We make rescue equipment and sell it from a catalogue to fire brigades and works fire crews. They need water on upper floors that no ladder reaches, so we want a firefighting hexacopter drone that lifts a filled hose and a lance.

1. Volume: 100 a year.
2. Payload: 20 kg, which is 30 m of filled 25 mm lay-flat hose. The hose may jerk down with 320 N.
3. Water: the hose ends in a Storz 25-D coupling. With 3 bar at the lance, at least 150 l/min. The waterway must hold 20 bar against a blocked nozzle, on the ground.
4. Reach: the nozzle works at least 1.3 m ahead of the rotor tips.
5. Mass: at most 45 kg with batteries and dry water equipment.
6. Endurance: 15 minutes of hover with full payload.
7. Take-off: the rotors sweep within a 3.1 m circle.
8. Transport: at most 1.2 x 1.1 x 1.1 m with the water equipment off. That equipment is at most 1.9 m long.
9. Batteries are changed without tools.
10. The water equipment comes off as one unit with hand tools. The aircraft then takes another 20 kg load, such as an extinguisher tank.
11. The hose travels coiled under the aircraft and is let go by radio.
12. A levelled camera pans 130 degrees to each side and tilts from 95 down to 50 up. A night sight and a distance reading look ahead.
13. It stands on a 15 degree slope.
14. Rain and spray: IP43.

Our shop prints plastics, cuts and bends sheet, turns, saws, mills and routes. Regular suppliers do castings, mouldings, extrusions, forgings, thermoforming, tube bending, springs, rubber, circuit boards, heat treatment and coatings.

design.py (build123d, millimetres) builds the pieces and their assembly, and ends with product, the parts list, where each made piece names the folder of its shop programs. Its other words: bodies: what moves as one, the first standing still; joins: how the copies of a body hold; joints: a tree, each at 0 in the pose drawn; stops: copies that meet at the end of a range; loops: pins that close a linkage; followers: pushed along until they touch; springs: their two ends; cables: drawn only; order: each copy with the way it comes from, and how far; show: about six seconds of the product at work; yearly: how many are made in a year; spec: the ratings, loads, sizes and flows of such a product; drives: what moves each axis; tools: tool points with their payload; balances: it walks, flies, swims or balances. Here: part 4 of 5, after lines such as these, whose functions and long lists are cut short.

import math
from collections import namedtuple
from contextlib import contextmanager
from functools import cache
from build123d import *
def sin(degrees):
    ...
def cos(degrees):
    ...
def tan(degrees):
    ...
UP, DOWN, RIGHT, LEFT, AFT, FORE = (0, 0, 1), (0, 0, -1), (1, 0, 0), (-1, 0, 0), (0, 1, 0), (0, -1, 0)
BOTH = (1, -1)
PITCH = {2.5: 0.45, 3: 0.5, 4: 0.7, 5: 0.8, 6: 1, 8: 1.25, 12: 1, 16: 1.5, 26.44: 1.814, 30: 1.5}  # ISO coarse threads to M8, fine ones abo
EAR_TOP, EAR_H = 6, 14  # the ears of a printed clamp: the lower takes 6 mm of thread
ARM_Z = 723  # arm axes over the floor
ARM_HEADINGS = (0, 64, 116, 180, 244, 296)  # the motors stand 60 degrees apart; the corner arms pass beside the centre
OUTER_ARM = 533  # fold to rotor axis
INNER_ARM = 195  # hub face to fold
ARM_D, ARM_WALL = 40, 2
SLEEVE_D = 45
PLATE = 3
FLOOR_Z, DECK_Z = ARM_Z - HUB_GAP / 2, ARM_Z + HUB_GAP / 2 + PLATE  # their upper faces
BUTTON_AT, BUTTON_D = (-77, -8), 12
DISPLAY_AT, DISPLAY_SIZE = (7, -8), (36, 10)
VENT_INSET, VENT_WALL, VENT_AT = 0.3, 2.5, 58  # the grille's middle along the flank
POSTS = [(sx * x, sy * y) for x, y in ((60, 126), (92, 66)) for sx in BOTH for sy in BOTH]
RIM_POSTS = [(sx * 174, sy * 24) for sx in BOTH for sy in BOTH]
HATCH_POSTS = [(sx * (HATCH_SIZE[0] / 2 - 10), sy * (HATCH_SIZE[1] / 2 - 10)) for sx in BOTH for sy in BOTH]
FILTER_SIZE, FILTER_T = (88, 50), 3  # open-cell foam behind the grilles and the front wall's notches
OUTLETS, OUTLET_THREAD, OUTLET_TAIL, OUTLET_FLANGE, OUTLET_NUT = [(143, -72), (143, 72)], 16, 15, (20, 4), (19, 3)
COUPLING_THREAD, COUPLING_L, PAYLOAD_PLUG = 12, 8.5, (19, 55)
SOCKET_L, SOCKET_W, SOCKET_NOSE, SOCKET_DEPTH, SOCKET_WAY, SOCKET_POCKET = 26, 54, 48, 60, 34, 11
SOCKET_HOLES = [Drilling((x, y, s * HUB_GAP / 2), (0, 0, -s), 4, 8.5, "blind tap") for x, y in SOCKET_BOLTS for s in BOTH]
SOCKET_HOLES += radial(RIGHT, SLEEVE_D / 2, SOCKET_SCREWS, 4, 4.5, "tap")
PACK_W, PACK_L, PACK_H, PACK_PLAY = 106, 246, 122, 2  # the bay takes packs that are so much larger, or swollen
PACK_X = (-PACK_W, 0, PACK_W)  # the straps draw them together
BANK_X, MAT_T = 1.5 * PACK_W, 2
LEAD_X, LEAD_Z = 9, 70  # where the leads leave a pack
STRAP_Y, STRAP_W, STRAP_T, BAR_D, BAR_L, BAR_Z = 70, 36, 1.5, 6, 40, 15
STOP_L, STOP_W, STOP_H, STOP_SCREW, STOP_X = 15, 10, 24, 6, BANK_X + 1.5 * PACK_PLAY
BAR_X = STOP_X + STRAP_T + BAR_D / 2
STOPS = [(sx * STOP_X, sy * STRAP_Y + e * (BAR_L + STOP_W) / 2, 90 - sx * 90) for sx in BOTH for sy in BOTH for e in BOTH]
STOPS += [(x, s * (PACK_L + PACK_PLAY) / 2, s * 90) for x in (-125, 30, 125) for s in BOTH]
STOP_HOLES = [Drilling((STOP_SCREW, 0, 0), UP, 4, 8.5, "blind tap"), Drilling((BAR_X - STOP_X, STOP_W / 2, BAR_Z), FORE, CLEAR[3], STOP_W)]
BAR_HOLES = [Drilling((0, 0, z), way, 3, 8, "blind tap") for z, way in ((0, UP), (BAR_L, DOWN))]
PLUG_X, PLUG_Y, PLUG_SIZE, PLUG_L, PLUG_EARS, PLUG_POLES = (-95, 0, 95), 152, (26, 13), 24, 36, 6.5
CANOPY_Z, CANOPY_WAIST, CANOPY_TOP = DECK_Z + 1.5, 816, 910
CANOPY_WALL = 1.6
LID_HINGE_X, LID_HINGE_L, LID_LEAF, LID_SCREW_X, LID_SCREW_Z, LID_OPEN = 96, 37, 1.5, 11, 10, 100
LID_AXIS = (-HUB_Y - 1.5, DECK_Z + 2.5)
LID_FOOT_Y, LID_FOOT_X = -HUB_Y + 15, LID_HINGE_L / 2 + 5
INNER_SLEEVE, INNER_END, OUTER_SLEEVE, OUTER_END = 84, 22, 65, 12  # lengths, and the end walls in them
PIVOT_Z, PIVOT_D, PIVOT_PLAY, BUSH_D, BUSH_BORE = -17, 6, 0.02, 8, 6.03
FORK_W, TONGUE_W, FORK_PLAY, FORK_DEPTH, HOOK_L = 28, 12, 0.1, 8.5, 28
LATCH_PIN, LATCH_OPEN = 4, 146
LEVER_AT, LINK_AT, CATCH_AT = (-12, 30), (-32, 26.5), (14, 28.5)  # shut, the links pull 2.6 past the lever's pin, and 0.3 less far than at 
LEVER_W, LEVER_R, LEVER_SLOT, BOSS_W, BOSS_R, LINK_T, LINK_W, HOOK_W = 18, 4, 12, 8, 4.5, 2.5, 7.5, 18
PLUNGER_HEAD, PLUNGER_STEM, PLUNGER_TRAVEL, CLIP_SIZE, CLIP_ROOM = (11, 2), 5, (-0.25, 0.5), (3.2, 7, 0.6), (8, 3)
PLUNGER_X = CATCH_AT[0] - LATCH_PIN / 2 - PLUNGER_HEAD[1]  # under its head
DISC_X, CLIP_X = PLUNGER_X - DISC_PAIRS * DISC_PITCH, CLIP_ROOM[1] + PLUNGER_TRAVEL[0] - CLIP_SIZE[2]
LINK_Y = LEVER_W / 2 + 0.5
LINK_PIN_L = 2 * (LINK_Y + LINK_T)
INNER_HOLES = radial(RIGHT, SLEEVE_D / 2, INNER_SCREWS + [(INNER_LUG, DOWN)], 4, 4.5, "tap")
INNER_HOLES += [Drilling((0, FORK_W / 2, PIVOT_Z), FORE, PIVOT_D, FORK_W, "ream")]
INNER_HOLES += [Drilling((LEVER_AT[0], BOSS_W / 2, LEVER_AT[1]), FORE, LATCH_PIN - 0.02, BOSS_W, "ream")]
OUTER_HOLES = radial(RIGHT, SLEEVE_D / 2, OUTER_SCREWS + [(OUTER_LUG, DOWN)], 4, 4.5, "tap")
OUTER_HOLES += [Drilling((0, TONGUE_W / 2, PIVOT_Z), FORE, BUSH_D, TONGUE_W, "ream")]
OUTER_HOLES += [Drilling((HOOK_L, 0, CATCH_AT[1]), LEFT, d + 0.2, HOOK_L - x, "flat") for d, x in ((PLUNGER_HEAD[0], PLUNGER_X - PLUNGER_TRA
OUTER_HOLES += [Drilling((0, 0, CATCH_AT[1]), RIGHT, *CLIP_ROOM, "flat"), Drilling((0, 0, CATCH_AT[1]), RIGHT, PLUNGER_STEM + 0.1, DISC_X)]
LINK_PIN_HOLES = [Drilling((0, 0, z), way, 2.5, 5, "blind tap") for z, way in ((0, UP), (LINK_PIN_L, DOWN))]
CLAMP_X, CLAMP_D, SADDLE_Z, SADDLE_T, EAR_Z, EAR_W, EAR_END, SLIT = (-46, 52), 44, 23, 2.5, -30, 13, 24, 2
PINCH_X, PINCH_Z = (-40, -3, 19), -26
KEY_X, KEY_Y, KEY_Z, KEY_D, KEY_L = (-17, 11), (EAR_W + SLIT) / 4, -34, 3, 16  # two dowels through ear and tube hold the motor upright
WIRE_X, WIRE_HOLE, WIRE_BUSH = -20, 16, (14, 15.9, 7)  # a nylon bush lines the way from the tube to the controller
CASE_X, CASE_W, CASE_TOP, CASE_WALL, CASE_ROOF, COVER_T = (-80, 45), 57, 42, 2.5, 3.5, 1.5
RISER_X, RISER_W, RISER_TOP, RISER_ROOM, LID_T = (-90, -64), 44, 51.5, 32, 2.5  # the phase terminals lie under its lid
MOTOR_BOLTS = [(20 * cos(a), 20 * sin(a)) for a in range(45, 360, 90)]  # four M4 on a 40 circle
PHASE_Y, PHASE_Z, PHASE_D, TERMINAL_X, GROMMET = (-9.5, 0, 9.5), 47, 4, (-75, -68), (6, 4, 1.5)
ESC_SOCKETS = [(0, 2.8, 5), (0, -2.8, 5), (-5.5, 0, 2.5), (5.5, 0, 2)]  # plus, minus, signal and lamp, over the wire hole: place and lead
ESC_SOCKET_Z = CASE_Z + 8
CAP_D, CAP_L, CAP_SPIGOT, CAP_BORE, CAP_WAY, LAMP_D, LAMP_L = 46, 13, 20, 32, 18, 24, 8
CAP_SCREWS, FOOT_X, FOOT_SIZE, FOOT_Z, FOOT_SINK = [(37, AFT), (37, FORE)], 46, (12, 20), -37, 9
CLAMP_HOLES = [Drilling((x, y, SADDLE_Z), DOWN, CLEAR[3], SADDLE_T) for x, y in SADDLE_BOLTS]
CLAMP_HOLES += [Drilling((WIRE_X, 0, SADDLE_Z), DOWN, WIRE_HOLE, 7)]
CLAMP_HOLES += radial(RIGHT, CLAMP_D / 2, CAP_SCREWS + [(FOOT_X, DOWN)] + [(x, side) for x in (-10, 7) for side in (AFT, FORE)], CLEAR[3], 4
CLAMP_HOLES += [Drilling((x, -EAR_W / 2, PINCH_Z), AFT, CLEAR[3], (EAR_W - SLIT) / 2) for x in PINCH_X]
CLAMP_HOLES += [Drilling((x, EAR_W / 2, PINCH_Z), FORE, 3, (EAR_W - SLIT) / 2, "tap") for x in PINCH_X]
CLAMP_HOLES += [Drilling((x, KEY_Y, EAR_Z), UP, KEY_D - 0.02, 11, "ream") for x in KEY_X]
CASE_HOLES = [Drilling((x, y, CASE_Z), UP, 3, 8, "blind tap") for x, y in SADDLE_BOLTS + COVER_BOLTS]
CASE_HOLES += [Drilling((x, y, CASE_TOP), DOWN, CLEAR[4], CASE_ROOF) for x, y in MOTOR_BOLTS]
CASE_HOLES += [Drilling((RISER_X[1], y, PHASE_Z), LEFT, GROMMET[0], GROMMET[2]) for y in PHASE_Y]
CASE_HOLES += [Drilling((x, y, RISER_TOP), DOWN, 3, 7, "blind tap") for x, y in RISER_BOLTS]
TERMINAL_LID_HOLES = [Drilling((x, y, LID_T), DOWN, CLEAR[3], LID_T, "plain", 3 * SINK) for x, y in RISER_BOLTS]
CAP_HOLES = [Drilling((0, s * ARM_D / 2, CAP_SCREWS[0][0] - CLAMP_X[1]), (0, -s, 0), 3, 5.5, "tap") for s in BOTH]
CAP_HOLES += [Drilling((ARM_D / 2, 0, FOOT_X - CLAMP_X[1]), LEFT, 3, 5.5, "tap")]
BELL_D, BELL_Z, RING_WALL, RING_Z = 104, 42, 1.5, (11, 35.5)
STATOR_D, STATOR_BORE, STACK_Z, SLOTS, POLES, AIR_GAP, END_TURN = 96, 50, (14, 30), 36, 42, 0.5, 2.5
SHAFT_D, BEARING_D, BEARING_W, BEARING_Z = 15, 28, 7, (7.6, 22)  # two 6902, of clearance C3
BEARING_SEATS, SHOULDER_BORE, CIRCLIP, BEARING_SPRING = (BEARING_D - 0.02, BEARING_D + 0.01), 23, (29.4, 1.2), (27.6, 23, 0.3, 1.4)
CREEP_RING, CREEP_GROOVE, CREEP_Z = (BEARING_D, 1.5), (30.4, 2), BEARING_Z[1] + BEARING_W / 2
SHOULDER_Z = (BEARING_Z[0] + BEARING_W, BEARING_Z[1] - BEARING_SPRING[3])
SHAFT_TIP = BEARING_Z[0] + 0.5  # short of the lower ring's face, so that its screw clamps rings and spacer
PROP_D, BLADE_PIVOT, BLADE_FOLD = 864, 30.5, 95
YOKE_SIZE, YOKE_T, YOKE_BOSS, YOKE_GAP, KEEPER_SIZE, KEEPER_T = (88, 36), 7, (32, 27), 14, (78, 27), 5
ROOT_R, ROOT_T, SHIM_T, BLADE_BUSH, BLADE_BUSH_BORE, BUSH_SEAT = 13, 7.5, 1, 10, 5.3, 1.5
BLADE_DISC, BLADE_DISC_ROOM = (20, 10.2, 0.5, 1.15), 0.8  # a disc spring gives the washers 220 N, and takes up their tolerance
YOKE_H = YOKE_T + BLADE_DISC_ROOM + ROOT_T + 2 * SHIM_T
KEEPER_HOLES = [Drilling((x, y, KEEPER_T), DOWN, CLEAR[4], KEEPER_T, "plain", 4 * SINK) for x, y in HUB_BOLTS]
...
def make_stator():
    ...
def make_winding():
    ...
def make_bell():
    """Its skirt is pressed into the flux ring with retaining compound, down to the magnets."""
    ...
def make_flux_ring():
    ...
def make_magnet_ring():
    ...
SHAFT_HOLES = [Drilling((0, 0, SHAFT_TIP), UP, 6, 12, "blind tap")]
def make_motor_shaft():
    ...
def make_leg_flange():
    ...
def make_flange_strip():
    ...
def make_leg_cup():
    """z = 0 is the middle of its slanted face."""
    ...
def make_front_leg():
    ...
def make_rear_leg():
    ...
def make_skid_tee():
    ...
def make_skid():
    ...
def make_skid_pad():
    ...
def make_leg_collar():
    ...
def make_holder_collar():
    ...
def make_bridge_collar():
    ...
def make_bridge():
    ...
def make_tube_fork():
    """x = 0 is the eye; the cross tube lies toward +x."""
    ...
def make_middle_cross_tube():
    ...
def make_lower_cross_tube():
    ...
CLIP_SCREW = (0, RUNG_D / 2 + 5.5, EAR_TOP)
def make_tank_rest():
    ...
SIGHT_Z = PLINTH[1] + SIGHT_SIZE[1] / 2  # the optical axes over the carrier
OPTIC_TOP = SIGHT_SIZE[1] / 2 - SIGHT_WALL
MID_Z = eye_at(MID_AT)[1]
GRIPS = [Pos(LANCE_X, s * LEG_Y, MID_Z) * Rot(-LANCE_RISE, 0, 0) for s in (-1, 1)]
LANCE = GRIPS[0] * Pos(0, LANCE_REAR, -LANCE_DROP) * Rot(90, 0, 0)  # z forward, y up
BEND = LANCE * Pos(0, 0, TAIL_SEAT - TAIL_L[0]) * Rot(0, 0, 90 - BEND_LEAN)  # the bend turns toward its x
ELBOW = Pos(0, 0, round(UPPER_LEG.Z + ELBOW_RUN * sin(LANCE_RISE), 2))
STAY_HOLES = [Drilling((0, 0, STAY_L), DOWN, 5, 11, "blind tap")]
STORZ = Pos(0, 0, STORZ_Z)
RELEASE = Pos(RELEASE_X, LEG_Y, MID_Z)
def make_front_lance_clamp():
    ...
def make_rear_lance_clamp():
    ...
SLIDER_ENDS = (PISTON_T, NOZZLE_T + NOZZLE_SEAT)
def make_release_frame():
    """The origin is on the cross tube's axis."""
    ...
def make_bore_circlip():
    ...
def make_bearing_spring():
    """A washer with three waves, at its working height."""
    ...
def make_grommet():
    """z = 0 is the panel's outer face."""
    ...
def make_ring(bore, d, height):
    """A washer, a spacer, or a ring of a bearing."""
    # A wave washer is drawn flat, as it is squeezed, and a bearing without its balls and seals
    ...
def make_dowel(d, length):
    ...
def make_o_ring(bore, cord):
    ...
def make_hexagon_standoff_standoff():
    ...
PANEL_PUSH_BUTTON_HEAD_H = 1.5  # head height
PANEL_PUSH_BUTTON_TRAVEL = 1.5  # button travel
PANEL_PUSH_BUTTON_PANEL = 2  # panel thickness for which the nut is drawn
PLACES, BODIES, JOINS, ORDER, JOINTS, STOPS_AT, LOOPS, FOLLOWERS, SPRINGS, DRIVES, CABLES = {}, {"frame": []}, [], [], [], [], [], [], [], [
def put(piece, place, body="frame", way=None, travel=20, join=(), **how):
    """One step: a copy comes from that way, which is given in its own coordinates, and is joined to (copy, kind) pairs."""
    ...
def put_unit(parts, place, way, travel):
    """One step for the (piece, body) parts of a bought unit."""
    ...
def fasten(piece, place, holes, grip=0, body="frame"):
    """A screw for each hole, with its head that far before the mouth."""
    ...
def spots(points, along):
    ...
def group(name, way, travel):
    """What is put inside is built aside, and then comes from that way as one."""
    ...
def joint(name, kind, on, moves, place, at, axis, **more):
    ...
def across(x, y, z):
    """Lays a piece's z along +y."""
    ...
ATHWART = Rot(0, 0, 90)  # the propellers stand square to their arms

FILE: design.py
def build_motor(n, place, arm):
    rotor = f"rotor {n}"
    base = put("Motor base", place, arm)
    bearing = [("Bearing outer ring", arm), ("Bearing inner ring", rotor)]
    outer, _ = put_unit(bearing, place * Pos(0, 0, BEARING_Z[0]), DOWN, SHOULDER_Z[0] + 1)
    put("Bearing circlip", place * Pos(0, 0, BEARING_Z[0] - CIRCLIP[1]), arm, DOWN, BEARING_Z[0] + 1, [(base, "snap")])
    put("Bearing spacer", place * Pos(0, 0, SHOULDER_Z[0]), rotor, UP, 17)
    put("Bearing spring", place * Pos(0, 0, SHOULDER_Z[1]), arm, UP, 11)
    put("Bearing O-ring", place * Pos(0, 0, CREEP_Z), arm, UP, 7)
    stator, _ = put_unit([("Stator", arm), ("Winding", arm)], place, UP, 20)
    with group(f"bell {n}", UP, 40):
        bell = put("Bell", place * ATHWART, rotor)
        shaft = put("Motor shaft", place, rotor, UP, 38, [(bell, "press")])
        _, inner = put_unit(bearing, place * Pos(0, 0, BEARING_Z[1]), DOWN, 22)
        ring = put("Flux ring", place * Pos(0, 0, RING_Z[0]), rotor, DOWN, 8, [(bell, "press")])
        magnets = put("Magnet ring", place, rotor, DOWN, 21, [(ring, "glue")])
    JOINS.extend([[outer, base, "press"], [inner, shaft, "press"], [stator, base, "glue"]])
    put("Shaft washer", place * Pos(0, 0, BEARING_Z[0] - 1.6), rotor, DOWN, 8)
    fasten("Button screw M6x12", place, SHAFT_HOLES, SHAFT_TIP - BEARING_Z[0] + 1.6, rotor)
    joint(rotor, "hinge", arm, rotor, place, (0, 0, 0), UP if n % 2 else DOWN)
    # 100 rpm/V gives 0.095 N m an ampere: 50 A for good, 120 A at the controller's limit
    DRIVES.append({"joint": rotor, "by": [stator, magnets], "rated": 4.8, "peak": 11.4, "speed": 4560 * 6, "brake": False})


def build_propeller(n, place):
    rotor, keeper = f"rotor {n}", place * Pos(0, 0, YOKE_H)
    with group(f"propeller {n}", UP, 12):
        put("Propeller yoke", place, rotor)
        for side, turn in (("a", 0), ("b", 180)):
            pivot, name = place * Rot(0, 0, turn) * Pos(BLADE_PIVOT, 0, YOKE_T), f"blade {n}{side}"
            put("Blade bush", pivot * Pos(0, 0, -BUSH_SEAT), rotor, UP, 3)
            put("Blade spring", pivot, rotor, UP, 13)
            put("Friction washer", pivot * Pos(0, 0, BLADE_DISC_ROOM), rotor, UP, 12)
            leaf = put("Left blade" if n % 2 else "Right blade", pivot * Pos(0, 0, BLADE_DISC_ROOM + SHIM_T + ROOT_T / 2), name, UP, 12)
            washer = put("Friction washer", pivot * Pos(0, 0, BLADE_DISC_ROOM + SHIM_T + ROOT_T), rotor, UP, 4)
            joint(name, "hinge", rotor, name, pivot, (0, 0, 0), UP, range=[-BLADE_FOLD, BLADE_FOLD], holds_by=[washer, leaf])
        put("Propeller keeper", keeper, rotor, UP, 3)
        fasten("Sunk screw M5x30", keeper, KEEPER_HOLES[4:6], 0, rotor)
        for s in BOTH:  # the nuts hang in the bell's windows
            put("Blade nut", place * Pos(s * BLADE_PIVOT, 0, 0) * Rot(180, 0, 0), rotor, UP, 9)
    fasten("Sunk screw M4x30", keeper, KEEPER_HOLES[:4], 0, rotor)


def build_outer_arm(n, fold):
    arm, tip = f"arm {n}", fold * Pos(OUTER_ARM, 0, 0)
    sleeve = put("Outer sleeve", fold, arm)
    put("Pivot bush", fold * across(0, -TONGUE_W / 2, PIVOT_Z), arm, UP, 22, [(sleeve, "press")])
    spar = put("Arm tube", fold, arm, RIGHT, OUTER_SLEEVE, [(sleeve, "glue")])
    fasten("Button screw M4x5", fold, OUTER_HOLES[:2], 0, arm)
    fasten("Cap screw M4x5", fold, OUTER_HOLES[2:3], 0, arm)
    seat = fold * Pos(0, 0, CATCH_AT[1]) * Rot(0, 90, 0)
    discs = put("Latch spring", seat * Pos(0, 0, DISC_X), arm, UP, HOOK_L - DISC_X + 2)
    plunger = put("Latch plunger", seat * Pos(0, 0, PLUNGER_X), f"plunger {n}", UP, HOOK_L)
    clip = put("Plunger clip", seat * Pos(0, 0, CLIP_X), f"plunger {n}", DOWN, 4, [(plunger, "snap")])
    joint(f"plunger {n}", "slide", arm, f"plunger {n}", seat, (0, 0, PLUNGER_X), DOWN, range=PLUNGER_TRAVEL)
    SPRINGS.append({"copy": discs, "from": [arm, point(seat, 0, 0, DISC_X)], "to": [f"plunger {n}", point(seat, 0, 0, PLUNGER_X)]})
    STOPS_AT.extend({"joint": f"plunger {n}", "at": at, "between": [piece, sleeve]} for at, piece in zip(PLUNGER_TRAVEL, (clip, plunger)))
    clamp = put("Motor clamp", tip, arm, RIGHT, 80, [(spar, "clamp")])
    for x in KEY_X:
        put("Clamp dowel", tip * Pos(x, KEY_Y, KEY_Z), arm, DOWN, KEY_L, [(clamp, "press")])
    fasten("Cap screw M3x12", tip, [h for h in CLAMP_HOLES if h.at[1:] == (-EAR_W / 2, PINCH_Z)], 0, arm)
    end = tip * Pos(CLAMP_X[1], 0, 0) * Rot(0, 90, 0)
    cap = put("End cap", end, arm, UP, CAP_SPIGOT + 1)
    fasten("Button screw M3x6", end, CAP_HOLES[:2], (CLAMP_D - ARM_D) / 2, arm)
    put("Position lamp", end * Pos(0, 0, CAP_L - 2 - LAMP_L), arm, UP, 12, [(cap, "glue")])
    put("Tip foot", tip * Pos(FOOT_X, 0, 0), arm, DOWN, 5)
    fasten("Cap screw M3x12", tip, spots([(FOOT_X, 0, FOOT_Z + FOOT_SINK)], UP), 0, arm)
    put("Wire bush", tip * Pos(WIRE_X, 0, SADDLE_Z - WIRE_BUSH[2]), arm, UP, WIRE_BUSH[2] + 1, [(clamp, "glue")])
    with group(f"power unit {n}", UP, 10):  # the arm's leads are drawn out and plugged in before it is lowered
        case = put("Controller case", tip, arm)
        for y in PHASE_Y:
            put("Phase grommet", tip * Pos(RISER_X[1], y, PHASE_Z) * Rot(0, 90, 0), arm, UP, 4, [(case, "snap")])
        with group(f"motor {n}", UP, 5):
            build_motor(n, tip * Pos(0, 0, CASE_TOP), arm)
        fasten("Button screw M4x10", tip, spots([(x, y, CASE_TOP) for x, y in MOTOR_BOLTS], UP), CASE_ROOF, arm)
        with group(f"controller {n}", DOWN, 30):
            cover = put("Controller cover", tip * Pos(0, 0, SADDLE_Z), arm)
            put("Speed controller", tip, arm, UP, 5, [(cover, "glue")])
        fasten("Button screw M3x6", tip, CASE_HOLES[4:6], COVER_T, arm)
        put("Terminal lid", tip * Pos(0, 0, RISER_TOP), arm, UP, 5)
        fasten("Sunk screw M3x8", tip * Pos(0, 0, RISER_TOP), TERMINAL_LID_HOLES, 0, arm)
    fasten("Cap screw M3x10", tip, CASE_HOLES[:4], COVER_T + SADDLE_T, arm)
    return sleeve, plunger


def build_latch(n, fold, inner, outer, plunger):
    lever, link = f"lever {n}", f"link {n}"
    handle = put("Latch lever", fold, lever, UP, 15)
    put("Lever pin", fold * across(LEVER_AT[0], -LEVER_W / 2, LEVER_AT[1]), "frame", UP, LEVER_W + 1, [(inner, "press")])
    places = [fold * across(x, -LINK_PIN_L / 2, z) for x, z in (LINK_AT, CATCH_AT)]
    pins = [put("Link pin", place, link, UP, LINK_PIN_L) for place in places]
    slope = math.degrees(math.atan2(CATCH_AT[1] - LINK_AT[1], CATCH_AT[0] - LINK_AT[0]))
    for y, way in ((LEVER_W / 2, UP), (-LINK_Y, DOWN)):  # their friction keeps the open links clear of the hook while the arm folds
        washer = put("Wave washer", fold * across(LINK_AT[0], y, LINK_AT[1]), link, way, 5)
    for y, way in ((LINK_Y, UP), (-LINK_Y - LINK_T, DOWN)):
        put("Latch link", fold * Pos(LINK_AT[0], y, LINK_AT[1]) * Rot(0, -slope, 0) * Rot(-90, 0, 0), link, way, 5, [(pin, "press") for pin in pins])
    for place in places:
        fasten("Button screw M2.5x4", place, LINK_PIN_HOLES, 0, link)
    blades = {f"blade {n}a": 90, f"blade {n}b": -90}
    joint(f"latch {n}", "hinge", "frame", lever, fold, (LEVER_AT[0], 0, LEVER_AT[1]), AFT, range=[0, LATCH_OPEN], holds_by=[plunger, pins[1]])
    joint(link, "hinge", lever, link, fold, (LINK_AT[0], 0, LINK_AT[1]), FORE, range=[0, 170], holds_by=[washer, handle])
    joint(f"fold {n}", "hinge", "frame", f"arm {n}", fold, (0, 0, PIVOT_Z), AFT, range=[0, 90], holds_by=[pins[1], plunger], after={**blades, f"latch {n}": LATCH_OPEN})
    FOLLOWERS.extend([{"joint": link, "between": [pins[1], outer], "pushed": True}, {"joint": f"plunger {n}", "between": [plunger, pins[1]], "toward": -1}])
    STOPS_AT.extend([{"joint": f"fold {n}", "at": at, "between": [outer, inner]} for at in (0, 90)] + [{"joint": f"latch {n}", "at": at, "between": [handle, inner]} for at in (0, LATCH_OPEN)])


def build_arm(n):
    fold, root = arm_frame(n - 1), SOCKETS[n - 1]
    socket = put("Mast socket" if n == 1 else "Arm socket", root)
    stub = put("Side arm stub" if n in (1, 4) else "Arm stub", fold, "frame", RIGHT, SOCKET_DEPTH + 1, [(socket, "glue")])
    outriggers = [("Mast clamp", MAST_AT, socket, SLEEVE_D)] * (n == 1) + [("Antenna clamp", WHIP_AT, stub, ARM_D)] * (n in (1, 4))
    for _, x, on, d in outriggers:
        put("Lead bush", root * across(x, d / 2 - 0.2 - LEAD_BUSH[2], 0), "frame", UP, LEAD_BUSH[2] + 1, [(on, "glue")])
    for piece, x, on, d in outriggers:
        put(piece, root * Pos(x, 0, 0), "frame", RIGHT, INNER_ARM - x, [(on, "clamp")])
        fasten("Tapping screw 2.9x13", root, spots([(x, -d / 2 - 6.5, EAR_TOP)], DOWN))
    fasten("Button screw M4x5", root, SOCKET_HOLES[4:])
    inner = put("Inner sleeve", fold, "frame", RIGHT, INNER_SLEEVE - INNER_END + 1, [(stub, "glue")])
    fasten("Button screw M4x5", fold, INNER_HOLES[:4])
    fasten("Cap screw M4x5", fold, INNER_HOLES[4:5])
    with group(f"outer arm {n}", heading(fold, RIGHT), 16):
        outer, plunger = build_outer_arm(n, fold)
    pin = fold * across(0, FORK_W / 2, PIVOT_Z)
    put("Pivot pin", pin, "frame", UP, FORK_W + 9)
    fasten("Button screw M4x6", pin, PIVOT_HOLES)
    build_latch(n, fold, inner, outer, plunger)


def leg_frame(sx, sy):
    return Pos(sx * SKID_X, sy * LEG_Y, SKID_Z) * Rot(0, 0, 90 + sx * 90) * Rot(0, SPLAY, 0)


def flange_frame(sx, sy):
    return Pos(sx * FLANGE_X, sy * LEG_Y, FLOOR_Z - PLATE - FLANGE_T)


def build_leg(sx, sy):
    leg, flange = leg_frame(sx, sy), flange_frame(sx, sy)
    top = leg * Pos(0, 0, LEG_TOP)
    cup = put("Leg cup", top)
    put("Leg flange", flange, "frame", UP, 5)
    fasten("Sunk screw M5x16", flange, FLANGE_HOLES[4:])
    spar = put("Front leg" if sy < 0 else "Rear leg", leg, "frame", DOWN, CUP_L, [(cup, "glue")])
    fasten("Cap screw M3x5", top, CUP_HOLES[2:3])
    fasten("Button screw M3x4", top, CUP_HOLES[3:])
    put("Bridge collar", leg * Pos(0, 0, BRIDGE_AT), "frame", DOWN, BRIDGE_AT, [(spar, "glue")])
    fasten("Button screw M3x4", leg * Pos(0, 0, BRIDGE_AT), BRACKET_HOLES[:4])
    for piece, at in [("Leg collar", MID_AT)] + [("Holder collar", LUG_AT)] * (sx < 0 and sy < 0) + [("Leg collar", LOW_AT)] * (sy < 0):
        put(piece, leg * Pos(0, 0, at), "frame", DOWN, at, [(spar, "glue")])
        fasten("Button screw M4x5", leg * Pos(0, 0, at), RING_HOLES)
    put("Skid tee", leg, "frame", DOWN, TEE_TOP - TEE_FLOOR + 1, [(spar, "glue")])
    fasten("Button screw M3x4", leg, TEE_HOLES[:1])


def build_cross_tube(name, piece, station, y, fittings):
    """A cross tube takes its (piece, place, screw, hole) fittings before its two forks, whose places it returns."""
    half, z = eye_at(station)
    forks = [Pos(s * half, y, z) * Rot(0, 90 + s * 90, 0) for s in BOTH]
    with group(name, RIGHT, 20):
        spar = put(piece, Pos(0, y, z))
        for fitting, place, screw_name, hole in fittings:
            put(fitting, place, "frame", RIGHT, half - place.position.X + 50, [(spar, "clamp")])
            fasten(screw_name, place, [hole])
        for fork in forks:
            put("Tube fork", fork, "frame", LEFT, FORK_X[1] - FORK_FLOOR + 1, [(spar, "glue")])
            fasten("Button screw M3x4", fork, FORK_HOLES[4:])
    return forks


def build_trestle(name, sy, cross_tubes):
    """Two legs, their cross tubes and the bridge are built flat on the bench, and go under the hub as one."""
    with group(name, DOWN, 10):
        build_leg(-1, sy)
        forks = [fork for tube_name, piece, station, fittings in cross_tubes for fork in build_cross_tube(tube_name, piece, station, sy * LEG_Y, fittings)]
        with group(name + " leg", RIGHT, 20):
            build_leg(1, sy)
        for fork in forks:
            fasten("Button screw M2.5x12", fork, FORK_HOLES[:2])
        bridge = Pos(0, sy * LEG_Y, BRIDGE_Z) * Rot(0, 0, 90 + sy * 90)
        put("Bridge", bridge, "frame", DOWN, 10)
        fasten("Button screw M3x8", bridge, spots([h.at for h in BRIDGE_HOLES[:4]], UP), BRIDGE_T)
    for sx in BOTH:
        fasten("Button screw M4x16", flange_frame(sx, sy), spots([(x, y, 0) for x, y in FLANGE_BOLTS], UP))


def build_gear():
    clip = ("Tapping screw 2.9x13", *spots([CLIP_SCREW], DOWN))
    grips = [(piece, place, "Cap screw M3x12", grip_holes(LANCE_DROP)[0]) for piece, place in zip(("Front lance clamp", "Rear lance clamp"), GRIPS)]
    rests = [("Tank rest", Pos(s * REST_X, -LEG_Y, eye_at(LOW_AT)[1]), *clip) for s in (-1, 1)]
    build_trestle("front trestle", -1, [("front cross tube", "Middle cross tube", MID_AT, grips[:1]), ("lower cross tube", "Lower cross tube", LOW_AT, rests)])
    build_trestle("rear trestle", 1, [("rear cross tube", "Middle cross tube", MID_AT, [grips[1], ("Release frame", RELEASE, *clip)])])
    for sx in (-1, 1):
        axis = leg_frame(sx, 0) * across(0, 0, 0)
        skid = put("Skid", axis, "frame", UP, SKID_L / 2 + LEG_Y + 30)
        for sy in BOTH:
            fasten("Button screw M4x35", leg_frame(sx, sy), TEE_HOLES[1:2])
        for z, way in ((SKID_L / 2 - PAD_L, UP), (-SKID_L / 2, DOWN)):
            put("Skid pad", axis * Pos(0, 0, z), "frame", way, PAD_L + 1, [(skid, "press")])


BOARD = Pos(0, 0, FLOOR_Z + BOARD_LIFT)
PACK_PLUGS, ARM_PLUGS = [[BOARD * inlet_frame(*inlet) * Pos(0, 0, PLUG_SIZE[1] / 2) * Plane.YZ.location for inlet in inlets] for inlets in (PACK_INLETS, ARM_INLETS)]
PAYLOAD_PLUGS = [Pos(x, y, FLOOR_Z - PLATE - OUTLET_FLANGE[1]) for x, y in OUTLETS]
PILOT_PLACE = Pos(*PILOT_AT, FLOOR_Z + PILOT_FOAM)
REAR_WALL = Pos(0, WALL_Y + PLATE / 2, ARM_Z) * Rot(90, 0, 0)
DECK = Pos(0, 0, DECK_Z)


def plug_in(places, sockets, **how):
    """A 110 A plug is held by its sprung contacts, and pulls out by hand"""
    for place, socket in zip(places, sockets):
        put("Battery plug", place, "frame", None if how else UP, 13, [(socket, "press")], **how)


def build_hub():
    floor = Pos(0, 0, FLOOR_Z)
    plate = put("Bottom plate", floor)
    for x, y in OUTLETS:
        put("Payload socket", floor * Pos(x, y, -PLATE), "frame", DOWN, OUTLET_TAIL + 1)
        put("Socket nut", floor * Pos(x, y, 0), "frame", UP, OUTLET_TAIL)
    for piece, screw_name, places in (("Hub post", "Button screw M3x10", POSTS + RIM_POSTS + HATCH_POSTS), ("Board standoff", "Button screw M3x8", BOARD_BOLTS)):
        for x, y in places:
            put(piece, floor * Pos(x, y, 0), "frame", UP, 5)
            fasten(screw_name, floor, spots([(x, y, 0)], UP), PLATE)
    with group("power board", UP, 60):
        board = put("Power board", BOARD)
        sockets = [put("Board socket", BOARD * inlet_frame(*inlet), "frame", UP, 5, [(board, "solder")]) for inlet in PACK_INLETS + ARM_INLETS]
    fasten("Button screw M3x6", BOARD, spots([(x, y, BOARD_T) for x, y in BOARD_BOLTS], DOWN))
    foam = put("Controller foam", floor * Pos(*PILOT_AT, 0), "frame", UP, 5, [(plate, "glue")])
    put("Flight controller", PILOT_PLACE, "frame", UP, 5, [(foam, "glue")])
    for piece, at, size in (("Radio", RADIO_AT, RADIO_SIZE), ("Payload switch", SWITCH_AT, SWITCH_SIZE)):
        put(piece, floor * Pos(*at, 0), "frame", UP, 5)
        fasten("Button screw M3x8", floor, spots([(at[0] + s * (size[0] / 2 - 6), at[1], 0) for s in BOTH], UP), PLATE)
    for x, y in [(sx * FLANGE_X, sy * LEG_Y + s * FLANGE_PITCH[1] / 2) for sx in BOTH for sy in BOTH for s in BOTH]:
        put("Flange strip", floor * Pos(x, y, 0), "frame", UP, 5, [(plate, "glue")])
    build_gear()
    for n, root in enumerate(SOCKETS, 1):
        with group(f"arm {n}", UP, 10):
            build_arm(n)
        fasten("Button screw M4x10", root, SOCKET_HOLES[1:4:2], PLATE)
    plug_in(ARM_PLUGS, sockets[len(PACK_INLETS):])
    wall = put("Front wall", Pos(0, PLATE / 2 - WALL_Y, ARM_Z) * Rot(90, 0, 0), "frame", AFT, 65)
    put("Vent filter", across(0, PLATE / 2 - WALL_Y, FLOOR_Z + FILTER_SIZE[1] / 2), "frame", FORE, 65, [(wall, "glue")])
    with group("rear wall", UP, 65):
        wall = put("Rear wall", REAR_WALL)
        button = REAR_WALL * Pos(*BUTTON_AT, 0) * Rot(180, 0, 0)
        put_unit([("Arming switch", "frame"), ("Arming button", "button")], button, UP, 25)
        put("Switch nut", button * Pos(0, 0, PANEL_PUSH_BUTTON_PANEL - PLATE), "frame", DOWN, 22)
        joint("arming", "slide", "frame", "button", button, (0, 0, PANEL_PUSH_BUTTON_HEAD_H), DOWN, range=[0, PANEL_PUSH_BUTTON_TRAVEL])
        put("Status light", REAR_WALL * Pos(*DISPLAY_AT, 0) * Rot(180, 0, 0), "frame", DOWN, 6, [(wall, "glue")])
    for n, turn in enumerate(((0, 0, 0), (180, 0, 0), (0, 180, 0), (0, 0, 180)), 1):
        flank = Pos(0, 0, ARM_Z) * Rot(*turn)
        with group(f"flank {n}", UP, 65):
            wall = put("Flank wall", flank)
            put("Vent filter", flank * FLANK.location * Pos(VENT_AT, 0, -VENT_INSET - VENT_WALL - FILTER_T), "frame", DOWN, 15, [(wall, "glue")])


def build_deck():
    with group("deck", UP, 25):
        deck = put("Deck", DECK)
        for x, y, a in STOPS:
            stop = DECK * Pos(x, y, 0) * Rot(0, 0, a)
            put("Battery stop", stop, "frame", UP, 5)
            fasten("Button screw M4x10", stop, STOP_HOLES[:1], PLATE)
        bars = []
        for place in [DECK * across(sx * BAR_X, sy * STRAP_Y - BAR_L / 2, BAR_Z) for sy in BOTH for sx in BOTH]:
            bars.append(put("Strap bar", place, "frame", FORE, 15))
            fasten("Button screw M3x16", place, BAR_HOLES, STOP_W)
        for x in PLUG_X:
            put("Battery socket", DECK * Pos(x, PLUG_Y, -PLATE), "frame", DOWN, 8)
            fasten("Button screw M3x8", DECK, spots([(x + s * PLUG_EARS / 2, PLUG_Y, 0) for s in BOTH], DOWN))
        post = put("Catch post", Location(), "frame", UP, 5)
        fasten("Button screw M3x8", Location(), CATCH_HOLES[:2], PLATE)
        for sx in BOTH:
            hinge = Pos(sx * LID_HINGE_X, 0, 0)
            foot, _ = put_unit([("Canopy hinge foot", "frame"), ("Canopy hinge leaf", "canopy")], hinge, UP, 5)
            fasten("Button screw M3x10", hinge, spots([(s * LID_SCREW_X, LID_FOOT_Y, DECK_Z + LID_LEAF - 0.1) for s in BOTH], DOWN))
            for s in BOTH:
                put("Lock nut", hinge * Pos(s * LID_SCREW_X, LID_FOOT_Y, DECK_Z - PLATE) * Rot(180, 0, 0), "frame", UP, 8)
    for root in SOCKETS:
        fasten("Button screw M4x10", root, SOCKET_HOLES[0:4:2], PLATE)
    fasten("Sunk screw M3x10", DECK, spots([(x, y, 0) for x, y in POSTS], DOWN))
    fasten("Button screw M3x10", DECK, spots([(x, y, 0) for x, y in RIM_POSTS], DOWN))
    plug_in(PACK_PLUGS, [f"Board socket-{n}" for n in (1, 2, 3)], path=[(0, 13, 0), (0, 0, 20), (0, -30, 0), (0, 0, 40)])  # through the hatch
    put("Deck hatch", DECK, "frame", UP, 30)
    fasten("Sunk screw M3x10", DECK, HATCH_HOLES)
    put("Canopy seal", DECK, "frame", UP, 30, [(deck, "glue")])
    mat = put("Battery mat", DECK, "frame", UP, 30, [(deck, "rests")])
    packs = [put("Battery pack", DECK * Pos(x, 0, MAT_T), "frame", UP, 30) for x in PACK_X]
    JOINS.append([packs[1], mat, "rests"])  # squeezed between its neighbours, under the straps and between two stops
    plug_in([DECK * Pos(x, PLUG_Y, 2) for x in PLUG_X], [f"Battery socket-{n}" for n in (1, 2, 3)])
    for s, ends in zip(BOTH, (bars[:2], bars[2:])):  # a cinch strap, drawn without its hook-and-loop overlap
        put("Battery strap", DECK * Pos(0, s * STRAP_Y, 0), join=[(held, "tie") for held in ends + packs[::2]], in_place="threaded")
    with group("canopy", LID_FACE.y_dir, CANOPY_TOP - CANOPY_Z):
        canopy = put("Canopy", Location(), "canopy")
        for sx in BOTH:
            put("Hinge backing", LID_FACE.location * Pos(sx * LID_HINGE_X, LID_SCREW_Z, -CANOPY_WALL), "canopy", DOWN, 5, [(canopy, "glue")])
    fasten("Button screw M3x6", Location(), CANOPY_HOLES[:4], LID_LEAF, "canopy")
    catch = CATCH_FACE * Pos(0, LID_SCREW_Z + 2, 0)
    thumb = put("Thumb screw", catch, "canopy screw", UP, 14)
    joint("canopy screw", "screw", "frame", "canopy screw", catch, (0, 0, 0), UP, pitch=PITCH[4], range=[0, UNSCREWED], comes_out=True)
    joint("canopy", "hinge", "frame", "canopy", Location(), (0, *LID_AXIS), RIGHT, range=[0, LID_OPEN], after={"canopy screw": UNSCREWED}, holds_by=[thumb, "Canopy-1"])
    STOPS_AT.extend({"joint": "canopy", "at": at, "between": [canopy, rest]} for at, rest in ((0, post), (LID_OPEN, foot)))


UNSCREWED = 18 * 360
MAST = SOCKETS[0] * Pos(MAST_AT, OUTRIGGER, 0)
WHIPS = [SOCKETS[k] * Pos(WHIP_AT, OUTRIGGER, WHIP_Z) for k in (0, 3)]


def build_aerials():
    mast = put("Mast", MAST, "frame", UP, 20, [("Mast clamp-1", "glue")])
    cap = put("Mast cap", MAST, "frame", UP, 15, [(mast, "glue")])
    put("Satellite receiver", MAST * Pos(0, 0, HEAD_Z[0]), "frame", UP, 5, [(cap, "glue")])
    for n, whip in enumerate(WHIPS, 1):
        put("Antenna", whip, "frame", DOWN, 14, [(f"Antenna clamp-{n}", "glue")])


CARRIER, GIMBAL = Pos(0, YAW_Y, CARRIER_Z), Pos(*GIMBAL_AT)


def gimbal_motor(name, plane, on, moves, axis, way=UP):
    parts = put_unit([("Gimbal stator", on), ("Gimbal rotor", moves)], GIMBAL * plane.location, way, 22)
    joint(name, "hinge", on, moves, GIMBAL, tuple(plane.origin), axis, range=GIMBAL_RANGES[name])
    # The pilot pans at 30 degrees a second; the motors level the camera at up to 300
    DRIVES.append({"joint": name, "by": parts, "rated": 0.06, "peak": 0.12, "speed": 300, "brake": False})


def onto_stator(screw_name, plane, grip, body):
    fasten(screw_name, GIMBAL * plane.location, spots([(x, y, 0) for x, y in GIMBAL_BOLTS], UP), grip, body)


def onto_rotor(screw_name, plane, grip, body):
    fasten(screw_name, GIMBAL * plane.location, spots([(x, y, GIMBAL_L) for x, y in GIMBAL_BOLTS], DOWN), grip, body)

def build_gimbal():
    put("Gimbal spider", GIMBAL)
    gimbal_motor("yaw", YAW_BASE, "frame", "yaw arm", UP)
    onto_stator("Button screw M2.5x6", YAW_BASE, 3, "frame")
    put("Yaw arm", GIMBAL, "yaw arm", DOWN, 5)
    onto_rotor("Button screw M2.5x8", YAW_BASE, 5, "yaw arm")
    gimbal_motor("roll", ROLL_BASE, "yaw arm", "roll arm", AFT)
    onto_stator("Button screw M2.5x8", ROLL_BASE, 5, "yaw arm")
    put("Roll arm", GIMBAL, "roll arm", FORE, 5)
    onto_rotor("Button screw M2.5x8", ROLL_BASE, 5, "roll arm")
    with group("camera", RIGHT, 5):
        shell = put("Camera shell", GIMBAL, "camera")
        gimbal_motor("pitch", PITCH_BASE, "roll arm", "camera", LEFT, DOWN)
        onto_rotor("Button screw M2.5x6", PITCH_BASE, 3, "camera")
        put("Camera cap", GIMBAL * Pos(CAMERA_X + CAMERA_SIZE[0] / 2, 0, 0) * Rot(0, 90, 0), "camera", UP, SIDE_CAP_NECK + 4, [(shell, "snap")])
        put("Camera glass", GIMBAL * across(CAMERA_X, CAMERA_Y[0] + 1.5, 0), "camera", DOWN, 5, [(shell, "glue")])
        zoom = put("Zoom block", GIMBAL * Pos(CAMERA_X, 0, 0), "camera", AFT, 86)
        put("Attitude sensor", GIMBAL * across(CAMERA_X, ZOOM_L / 2, 0), "camera", UP, 10, [(zoom, "glue")])
        fasten("Button screw M3x12", GIMBAL, spots([(CAMERA_X, y, CAMERA_SIZE[1] / 2) for y in ZOOM_BOLTS], DOWN), 0, "camera")
        put("Camera back", GIMBAL, "camera", AFT, 5)
        fasten("Tapping screw 2.9x9.5", GIMBAL, spots([(x, CAMERA_Y[2], z) for x, z in CAMERA_BOLTS], FORE), 2.5, "camera")
    onto_stator("Button screw M2.5x8", PITCH_BASE, 5, "roll arm")


def build_sight():
    top = Pos(0, 0, BRIDGE_Z)
    put("Hanger", top, "frame", UP, 20)
    fasten("Button screw M4x8", top, spots([(sx * HANGER_BOLT[0], sy * HANGER_BOLT[1], HANGER_T) for sx in BOTH for sy in BOTH], DOWN))
    rails = [CARRIER * Pos(s * RAIL_X, 0, 0) for s in BOTH]
    with group("sight", DOWN, 5):
        carrier = put("Sight carrier", CARRIER)
        for rail in rails:
            put("Carrier rail", rail, "frame", UP, 5, [(carrier, "glue")])
            fasten("Button screw M3x10", rail, RAIL_HOLES[1:], PLATE)
        put("Gimbal controller", CARRIER * Pos(0, STABILISER_Y, 0), "frame", UP, 10, [(carrier, "glue")])
        with group("sight box", UP, 5):
            put("Sight housing", CARRIER)
            for piece, x in (("Sight camera", SCOPE_X), ("Laser ranger", RANGER_X)):
                put(piece, CARRIER * Pos(x, 0, SIGHT_Z), "frame", AFT, SIGHT_L + 3)
                fasten("Button screw M3x8", CARRIER, spots([(x, y, SIGHT_Z + OPTIC_TOP) for y in OPTIC_BOLTS], DOWN), SIGHT_WALL)
            lid = CARRIER * across(0, SIGHT_L / 2, SIGHT_Z)
            put("Sight lid", lid, "frame", UP, 5)
            fasten("Tapping screw 2.9x9.5", lid, spots([(x, y, SIGHT_WALL) for x, y in SIGHT_LID_BOLTS], DOWN))
        fasten("Tapping screw 2.9x9.5", CARRIER, spots([(x, y, 0) for x, y in SIGHT_BOLTS], UP), PLATE)
        dampers = [put("Damper", CARRIER * Pos(x, y, -PLATE), "frame", DOWN, 14, [(carrier, "snap")]) for x, y in DAMPERS]
        with group("gimbal", DOWN, 8):
            build_gimbal()
        JOINS.extend([damper, "Gimbal spider-1", "snap"] for damper in dampers)
    for rail in rails:
        fasten("Button screw M4x16", rail, RAIL_HOLES[:1], PLATE)
    put("Payload plug", PAYLOAD_PLUGS[0], "frame", DOWN, COUPLING_L + 1)


def build_hose_module():
    """To change the payload it comes off as one, with the two middle cross tubes, by its plug, the eight screws of their forks and that of the stay."""
    end, mouth = LANCE * Pos(0, 0, LANCE_L), LANCE * Pos(0, 0, LANCE_L + FERRULE_L)
    with group("lance", heading(LANCE, UP), LANCE_REAR + 20):
        outer = put("Lance tube", LANCE)
        ferrule = put("Lance ferrule", end, "frame", UP, FERRULE_LAP + 1, [(outer, "glue")])
        with group("sliding tube", heading(LANCE, DOWN), SLIDER_ENDS[1] + 1):
            slider = put("Lance slider", LANCE, "lance")
            piston = put("Lance piston", LANCE * Pos(0, 0, PISTON_T), "lance", DOWN, PISTON_SPIGOT + 1, [(slider, "glue")])
        put("Lance seal", end * Pos(0, 0, GUIDE_L + LANCE_SEAL[1] / 2), "frame", UP, SLIDER_ENDS[1] - LANCE_L)
        collar = put("Lance collar", mouth, "frame", UP, GLAND_SPIGOT + GLAND_L + NOZZLE_SEAT + 1)
        fasten("Cap screw M3x12", mouth, GLAND_HOLES[:3])
        nozzle = put("Nozzle", LANCE * Pos(0, 0, NOZZLE_T), "lance", UP, NOZZLE_SEAT + 1, [(slider, "glue")])
    for piece, place, drop in zip(("Front lance clamp-1", "Rear lance clamp-1"), GRIPS, (LANCE_DROP, REAR_DROP)):
        fasten("Cap screw M3x12", place, grip_holes(drop)[2:3])
        JOINS.append([piece, outer, "clamp"])
    # The sliding tube also turns while its collar is loose
    joint("lance", "slide", "frame", "lance", LANCE, (0, 0, LANCE_L), UP, range=[0, LANCE_TRAVEL], holds_by=[collar, slider])
    STOPS_AT.extend([{"joint": "lance", "at": 0, "between": [nozzle, collar]}, {"joint": "lance", "at": LANCE_TRAVEL, "between": [piston, ferrule]}])
    tail = put("Lance tail", LANCE, "frame", DOWN, TAIL_L[1] + 1, [(outer, "glue")])
    with group("elbow", DOWN, 10):
        elbow = put("Hose elbow", ELBOW)
        put("Hose stay", ELBOW * Pos(0, 0, ELBOW_HEAD[1]), "frame", UP, STAY_THREAD[1] + 1)
    fasten("Button screw M5x12", ELBOW * Pos(0, 0, ELBOW_HEAD[1]), STAY_HOLES, HANGER_T)
    put("Return bend", BEND, "frame", DOWN, ELBOW_D / 2 + ELBOW_FLOOR + 1, [(tail, "glue"), (elbow, "glue")])
    _, barb = put_unit([("Hose coupling", "frame"), ("Hose tail", "frame")], STORZ, DOWN, STORZ_NECK[1] - STORZ_SEAT + 1)
    sleeve = put("Hose sleeve", STORZ, "frame", DOWN, -BARB_END)
    # The hose is sold with its tail and sleeve swaged on
    put("Hose", Location(), join=[(barb, "press"), (sleeve, "crimp")], in_place="threaded")
    servo, pin = RELEASE * across(*SERVO_AT), RELEASE * Pos(BOLT_X, BOLT_Y, BOLT_Z)
    case, output = put_unit([("Servo case", "frame"), ("Servo output", "horn")], servo, DOWN, 25)
    fasten("Tapping screw 2.9x9.5", RELEASE, spots([(x, SERVO_AT[1], z) for x, z in SERVO_BOLTS], AFT))
    horn = servo * Rot(0, 0, -HORN_SHUT)
    with group("horn", AFT, 4):
        put("Servo arm", horn, "horn")
        fasten("Cap screw M3x4", horn, spots([(0, CRANK_R, HORN_FACE)], DOWN), 0, "horn")
    fasten("Button screw M3x6", horn, spots([(0, 0, HORN_FACE)], DOWN), 0, "horn")
    block_on_bolt = put("Release slider", pin, "bolt", DOWN, 20)
    put("Release bolt", pin * Rot(0, 90, 0) * Rot(0, 0, 90), "bolt", DOWN, BOLT_ENDS[1] - BOLT_ENDS[0])
    put("Bolt pin", pin * Pos(0, 0, YOKE_BLOCK[2][0]), "bolt", DOWN, BOLT_PIN[1] + 1, [(block_on_bolt, "press")])
    put("Hose sling", RELEASE, in_place="threaded")
    fasten("Button screw M3x10", RELEASE, spots([(FIN_X - 2, BOLT_Y, SLING_SCREW_Z)], RIGHT))
    put("Lock nut", RELEASE * Pos(FIN_X + 2, BOLT_Y, SLING_SCREW_Z) * Rot(0, 90, 0), "frame", UP, 7)
    joint("release", "hinge", "frame", "horn", RELEASE, SERVO_AT, AFT, range=[0, HORN_SWING])
    joint("bolt", "slide", "frame", "bolt", RELEASE, (BOLT_X, BOLT_Y, BOLT_Z), LEFT)
    LOOPS.append({"between": ["bolt", "horn"], "type": "slot", "at": point(horn, 0, CRANK_R, HORN_FACE + 2), "axis": AFT, "along": UP})
    DRIVES.append({"joint": "release", "by": [case, output], "rated": 0.7, "peak": 2, "speed": 375, "brake": False})
    put("Payload plug", PAYLOAD_PLUGS[1], "frame", DOWN, COUPLING_L + 1)


build_hub()
build_deck()
build_aerials()
build_sight()
build_hose_module()
for k in range(6):
    build_propeller(k + 1, arm_frame(k) * Pos(OUTER_ARM, 0, CASE_TOP + BELL_Z) * ATHWART)


# ---------------------------------------------------------------- Cables
#   Five converters on the power board, which bear surges of 100 V, run whenever a pack is plugged in, each behind its own fuse and surge clamp:
#   5 V 1.2 A twice for the flight controller (from 18 to 75 V, so that they outlast the packs), 12 V 1.25 A for the radio, 12 V 3.3 A for sight and gimbal, and 5 V 4 A for the release servo.
# Stop: the arming button in the rear wall, when latched in, or the radio's stop output opens the solid-state switches of all six arms. A broken lead stops nothing in flight.
# Rotor motors: three 12 AWG phase leads each from the 120 A controller under the motor, which has a plugged 10 AWG pair from its own 80 A fuse and switch on the board,
#   and a signal lead from the flight controller, and feeds the arm's position lamp. Commutation is sensorless, and there are no brakes.
# Flight controller: two supplies, either of which carries it, and the pack voltage's divider; it feeds and reads the satellite receiver and the status light.
# Radio: 12 V from the board, a data lead to the flight controller, a video lead to the payload switch, and a coaxial lead to each antenna.
# Payload switch: 12 V and 5 V from the board, and commands and attitude from the flight controller; its rear M12 socket feeds the release servo, its front one the gimbal controller.
# Gimbal controller: one lead each to the sight camera and the laser ranger, and a supply and bus lead through the hollow shafts of the yaw, roll and pitch motors,
#   whose drivers and encoders tap it, to the zoom camera and the attitude sensor.
# A lead of several cores is drawn as one; the small plugs, the braid round each arm's leads and the ties on legs and bridge are left out
RED, BLACK_WIRE = "#c0281e rubber", "black rubber"
BEND_RADII = 3.5  # cable diameters


def cable(d, finish, *corners):
    """A cable through these (body, point) corners, each of them rounded."""
    points, through = [Vector(at) for _, at in corners], []
    ways = [(b - a).normalized() for a, b in zip(points, points[1:])]
    turns = [a.get_angle(b) for a, b in zip(ways, ways[1:])]
    reach = [0, *[BEND_RADII * d * tan(turn / 2) for turn in turns], 0]
    through.append([corners[0][0], points[0], ways[0]])
    for k, turn in enumerate(turns, 1):
        body, a, b = corners[k][0], ways[k - 1], ways[k]
        if (points[k] - points[k - 1]).length - reach[k] - reach[k - 1] > d / 2:
            through.append([body, points[k] - a * reach[k], a])
        if turn > 50:
            through.append([body, points[k] + (b - a).normalized() * BEND_RADII * d * (1 / cos(turn / 2) - 1), (a + b).normalized()])
        through.append([body, points[k] + b * reach[k], b])
    if (points[-1] - through[-1][1]).length < d / 2:
        through.pop()
    CABLES.append({"d": d, "finish": finish, "through": through + [[corners[-1][0], points[-1], ways[-1]]]})


def on(body, *points, place=Location()):
    return [(body, point(place, *at)) for at in points]


def board_plug(name, height):
    """Up from a plug of the power board."""
    return on("frame", (*BOARD_PLUGS[name], BOARD_T), (*BOARD_PLUGS[name], height), place=BOARD)


def port(at, size, floor, ports, k, z, lead=11):
    """Out of socket k in the rear face of a cased unit, and up to that height."""
    x, y, low = at[0] + PORT_PITCH * (k - (ports - 1) / 2), at[1] + size[1] / 2 - 0.5, floor + size[2] / 2
    return on("frame", (x, y, low), (x, y + lead, low), (x, y + lead, z))


def pilot_port(k, z):
    return port(PILOT_AT, PILOT_SIZE, FLOOR_Z + PILOT_FOAM, PILOT_PORTS, k, z)


def radio_port(k, z):
    return port(RADIO_AT, RADIO_SIZE, FLOOR_Z, RADIO_PORTS, k, z)


def switch_port(k, z):
    return port(SWITCH_AT, SWITCH_SIZE, FLOOR_Z, SWITCH_PORTS, k, z)


def along_arm(n, y, z, x):
    """From the hub through the arm and its fold up to the speed controller; the waves are the slack for folding."""
    fold = arm_frame(n - 1)
    fixed = on("frame", (-INNER_ARM - SOCKET_L - 12, y, z), (-190, y, z), (-155, y, z - 11), (-110, y, z + 8), (-70, y, z - 11), (-35, y, z), place=fold)
    rise = OUTER_ARM + WIRE_X + x
    return fixed + on(f"arm {n}", (30, y, z), *[(70 + 50 * k, y, z + (8 if k % 2 else -11)) for k in range(7)], (rise, y, z - 11), (rise, y, ESC_SOCKET_Z), place=fold)


def wire_arm(n):
    tip, arm = arm_frame(n - 1) * Pos(OUTER_ARM, 0, 0), f"arm {n}"
    plus, minus, signal, lamp = ESC_SOCKETS
    for (x, y, d), colour in ((plus, RED), (minus, BLACK_WIRE)):
        pole = math.copysign(PLUG_POLES, y)
        turn = 22 - pole * sin(ARM_HEADINGS[n - 1] - ARM_INLETS[n - 1][2])  # the inner lead turns first
        cable(d, colour, *on("frame", (pole, 0, PLUG_L), (pole, 0, PLUG_L + turn), place=ARM_PLUGS[n - 1]), *along_arm(n, y, 0.5, x))
    k, over = SIGNAL_WAYS[n - 1]
    cable(signal[2], "#d8d8d6 rubber", *pilot_port(k, SIGNAL_Z), *on("frame", *[(x, y, SIGNAL_Z) for x, y in over]), *along_arm(n, signal[1], 6, signal[0]))
    for y, colour in zip(PHASE_Y, (RED, BLACK_WIRE, "#d8b020 rubber")):
        cable(PHASE_D, colour, *on(arm, (TERMINAL_X[1] - 6, y, PHASE_Z), (RISER_X[1] + 4, y, PHASE_Z), (-44, y / 2, PHASE_Z), (-35, y / 2, CASE_TOP + STACK_Z[0] - END_TURN), place=tip))
    cable(lamp[2], BLACK_WIRE, *on(arm, (WIRE_X + lamp[0], 0, ESC_SOCKET_Z), (WIRE_X + lamp[0], 0, 0), (CLAMP_X[1] + CAP_L - 2 - LAMP_L, 0, 0), place=tip))


SIGNAL_Z = 735
SIGNAL_WAYS = [(10, [(120, -12)]), (9, [(45, 50), (110, 100)]), (2, [(-45, 50), (-110, 100)]), (1, [(-120, -12)]), (0, [(-105, -80)]), (11, [(105, -80)])]


def through_clamp(k, x, y, *end):
    """From the hub along side arm k at that offset, and out through the clamp at x."""
    return on("frame", (-SOCKET_L - 18, y, 0), (x, y, 0), *end, place=SOCKETS[k])


def wire_hub():
    for x, plug_x, plug in zip(PACK_X, PLUG_X, PACK_PLUGS):
        for s, colour in ((-1, RED), (1, BLACK_WIRE)):
            pole, turn = plug_x + s * PLUG_POLES, 19 + 12 * (s * plug_x < 0)
            cable(6, colour, *on("frame", (x + s * LEAD_X, PACK_L / 2 + 3, MAT_T + LEAD_Z), (pole, PLUG_Y, MAT_T + LEAD_Z), (pole, PLUG_Y, 2 + PLUG_L), place=DECK))
            way_in = on("frame", *[(-s * PLUG_POLES, 0, PLUG_L + turn)] * bool(plug_x), (-s * PLUG_POLES, 0, PLUG_L), place=plug)
            cable(6, colour, *on("frame", (pole, PLUG_Y, DECK_Z - PLATE - 12), (pole, PLUG_Y, plug.position.Z)), *way_in)
    for name, unit, k, z in (("controller A", pilot_port, 6, 738), ("controller B", pilot_port, 5, 741), ("radio", radio_port, 4, 744), ("payload", switch_port, 0, 738), ("servo", switch_port, 1, 747)):
        cable(2.5, BLACK_WIRE, *board_plug(name, z - BOARD.position.Z), *unit(k, z)[::-1])
    cable(2.5, BLACK_WIRE, *board_plug("stop", 36), *on("frame", (-45, 100, 744), (BUTTON_AT[0], 118, 738), (BUTTON_AT[0], 140, ARM_Z + BUTTON_AT[1]), (BUTTON_AT[0], WALL_Y - 21, ARM_Z + BUTTON_AT[1])))
    cable(2, BLACK_WIRE, *pilot_port(4, 747), *on("frame", (18, 110, 747), (18, 150, ARM_Z + DISPLAY_AT[1]), (18, WALL_Y - 6.5, ARM_Z + DISPLAY_AT[1])))
    cable(2, BLACK_WIRE, *radio_port(3, 741), *pilot_port(3, 741)[::-1])
    cable(2, BLACK_WIRE, *radio_port(2, 749), *switch_port(2, 749)[::-1])
    cable(2, BLACK_WIRE, *pilot_port(7, 744), *switch_port(3, 744)[::-1])
    cable(2, BLACK_WIRE, *pilot_port(8, 741), *on("frame", (120, -3, 741)), *through_clamp(0, MAST_AT, 11.5, (MAST_AT, OUTRIGGER, 0), (MAST_AT, OUTRIGGER, HEAD_Z[0])))
    stem = (WHIP_AT, OUTRIGGER - MAST_D / 2, 0)
    cable(2, BLACK_WIRE, *radio_port(1, 746), *on("frame", (0, 50, 746), (120, 9, 744)), *through_clamp(0, WHIP_AT, 9, stem))
    cable(2, BLACK_WIRE, *radio_port(0, 740), *on("frame", (-150, -9, 738)), *through_clamp(3, WHIP_AT, 9, stem))
    for k, (x, y) in zip((5, 4), OUTLETS):
        cable(2.5, BLACK_WIRE, *switch_port(k, 732), *on("frame", (x, y, 732), (x, y, FLOOR_Z - PLATE + OUTLET_TAIL)))


def wire_payload():
    front, rear = [on("frame", (0, 0, -PAYLOAD_PLUG[1]), (0, 0, -PAYLOAD_PLUG[1] - 25), place=plug) for plug in PAYLOAD_PLUGS]
    face, z, edge = STABILISER_Y - STABILISER_SIZE[1] / 2, STABILISER_SIZE[2] / 2, RAIL_ENDS[1] + 6
    cable(4, BLACK_WIRE, *front, *on("frame", (OUTLETS[0][0], edge, z), (0, edge, z), (0, face + STABILISER_SIZE[1], z), place=CARRIER))
    for x, optic_x in ((-8, SCOPE_X), (8, RANGER_X)):
        cable(2.5, BLACK_WIRE, *on("frame", (x, face, z), (x, face - 9, z), (optic_x, face - 18, SIGHT_Z), (optic_x, 24, SIGHT_Z), place=CARRIER))
    yaw, roll, pitch = [on(body, (-1.2, 0, 3), place=GIMBAL * base.location) for body, base in (("frame", YAW_BASE), ("yaw arm", ROLL_BASE), ("roll arm", PITCH_BASE))]
    side = CAMERA_X - ZOOM_SIZE[0] / 2
    cable(1.8, BLACK_WIRE, *on("frame", (0, face, z), (0, 0, z), place=CARRIER), *yaw)
    cable(1.8, BLACK_WIRE, *yaw, *on("yaw arm", *YAW_DUCT[1:-1], place=GIMBAL), *roll)
    cable(1.8, BLACK_WIRE, *roll, *on("roll arm", *ROLL_DUCT[1:-1], place=GIMBAL), *pitch)
    cable(1.8, BLACK_WIRE, *pitch, *on("camera", (side, 0, 0), place=GIMBAL))
    back = ZOOM_L / 2 + SENSOR_SIZE[2] / 2
    cable(1, BLACK_WIRE, *on("camera", (side, 6, 0), (side - 4, 6, 0), (side - 4, back, 0), (CAMERA_X - SENSOR_SIZE[0] / 2, back, 0), place=GIMBAL))
    servo = RELEASE * across(*SERVO_AT)
    cable(3, BLACK_WIRE, *rear, *on("frame", (BRIDGE_X, LEG_Y - 22, BRIDGE_Z), (SKID_X - MID_AT * sin(SPLAY), LEG_Y - 22, MID_Z + 2), (RELEASE_X, LEG_Y - 14, MID_Z)),
          *on("frame", (0, -26, -32), (SERVO_AT[0] - SERVO_AXIS - 13, -40, -30), place=RELEASE), *on("frame", (-SERVO_AXIS - 13, 0, -22), (-SERVO_AXIS, 0, -22), place=servo))


for n in range(1, 7):
    wire_arm(n)
wire_hub()
wire_payload()


def copies(piece, shape):
    return [place * shape for place in PLACES[piece]]


if __name__ == "__main__":
    assembly = Compound(children=[
        *copies("Bottom plate", make_bottom_plate()),  # Bottom plate
        *copies("Payload socket", make_payload_socket()),  # Payload socket
        *copies("Socket nut", make_socket_nut()),  # Socket nut
        *copies("Payload plug", make_payload_plug()),  # Payload plug
        *copies("Hub post", make_hub_post()),  # Hub post
        *copies("Board standoff", make_hexagon_standoff_standoff()),  # Board standoff
        *copies("Power board", make_power_board()),  # Power board
        *copies("Board socket", make_board_socket()),  # Board socket
        *copies("Controller foam", make_controller_foam()),  # Controller foam
        *copies("Flight controller", make_flight_controller()),  # Flight controller
        *copies("Radio", make_radio()),  # Radio
        *copies("Payload switch", make_payload_switch()),  # Payload switch
        *copies("Leg cup", make_leg_cup()),  # Leg cup
        *copies("Leg flange", make_leg_flange()),  # Leg flange
        *copies("Flange strip", make_flange_strip()),  # Flange strip
        *copies("Front leg", make_front_leg()),  # Front leg
        *copies("Bridge collar", make_bridge_collar()),  # Bridge collar
        *copies("Leg collar", make_leg_collar()),  # Leg collar
        *copies("Holder collar", make_holder_collar()),  # Holder collar
        *copies("Skid tee", make_skid_tee()),  # Skid tee
        *copies("Middle cross tube", make_middle_cross_tube()),  # Middle cross tube
        *copies("Front lance clamp", make_front_lance_clamp()),  # Front lance clamp
        *copies("Tube fork", make_tube_fork()),  # Tube fork
        *copies("Lower cross tube", make_lower_cross_tube()),  # Lower cross tube
        *copies("Tank rest", make_tank_rest()),  # Tank rest
        *copies("Bridge", make_bridge()),  # Bridge
        *copies("Rear leg", make_rear_leg()),  # Rear leg
        *copies("Rear lance clamp", make_rear_lance_clamp()),  # Rear lance clamp
        *copies("Release frame", make_release_frame()),  # Release frame
        *copies("Skid", make_skid()),  # Skid
        *copies("Skid pad", make_skid_pad()),  # Skid pad
        *copies("Mast socket", make_mast_socket()),  # Mast socket
        *copies("Side arm stub", make_side_arm_stub()),  # Side arm stub
        *copies("Lead bush", make_ring(*LEAD_BUSH)),  # Lead bush
        *copies("Mast clamp", make_mast_clamp()),  # Mast clamp
        *copies("Antenna clamp", make_antenna_clamp()),  # Antenna clamp
        *copies("Inner sleeve", make_inner_sleeve()),  # Inner sleeve
        *copies("Outer sleeve", make_outer_sleeve()),  # Outer sleeve
        *copies("Pivot bush", make_pivot_bush()),  # Pivot bush
        *copies("Arm tube", make_arm_tube()),  # Arm tube
        *copies("Motor clamp", make_motor_clamp()),  # Motor clamp
        *copies("Clamp dowel", make_dowel(KEY_D, KEY_L)),  # Clamp dowel
        *copies("End cap", make_end_cap()),  # End cap
        *copies("Position lamp", make_position_lamp()),  # Position lamp
        *copies("Tip foot", make_tip_foot()),  # Tip foot
        *copies("Controller case", make_controller_case()),  # Controller case
        *copies("Motor base", make_motor_base()),  # Motor base
        *copies("Bearing outer ring", make_ring(19.6, BEARING_D, BEARING_W)),  # Bearing outer ring
        *copies("Bearing inner ring", make_ring(SHAFT_D, 19.2, BEARING_W)),  # Bearing inner ring
        *copies("Bearing spacer", make_bearing_spacer()),  # Bearing spacer
        *copies("Bearing circlip", make_bore_circlip()),  # Bearing circlip
        *copies("Bearing spring", make_bearing_spring()),  # Bearing spring
        *copies("Bearing O-ring", make_o_ring(*CREEP_RING)),  # Bearing O-ring
        *copies("Stator", make_stator()),  # Stator
        *copies("Winding", make_winding()),  # Winding
        *copies("Bell", make_bell()),  # Bell
        *copies("Motor shaft", make_motor_shaft()),  # Motor shaft
        *copies("Flux ring", make_flux_ring()),  # Flux ring
        *copies("Magnet ring", make_magnet_ring()),  # Magnet ring
        *copies("Shaft washer", make_ring(6.4, 18, 1.6)),  # Shaft washer
        *copies("Controller cover", make_controller_cover()),  # Controller cover
        *copies("Speed controller", make_speed_controller()),  # Speed controller
        *copies("Terminal lid", make_terminal_lid()),  # Terminal lid
        *copies("Phase grommet", make_grommet()),  # Phase grommet
        *copies("Wire bush", make_ring(*WIRE_BUSH)),  # Wire bush
        *copies("Pivot pin", make_pivot_pin()),  # Pivot pin
        *copies("Latch lever", make_latch_lever()),  # Latch lever
        *copies("Lever pin", make_dowel(LATCH_PIN, LEVER_W)),  # Lever pin
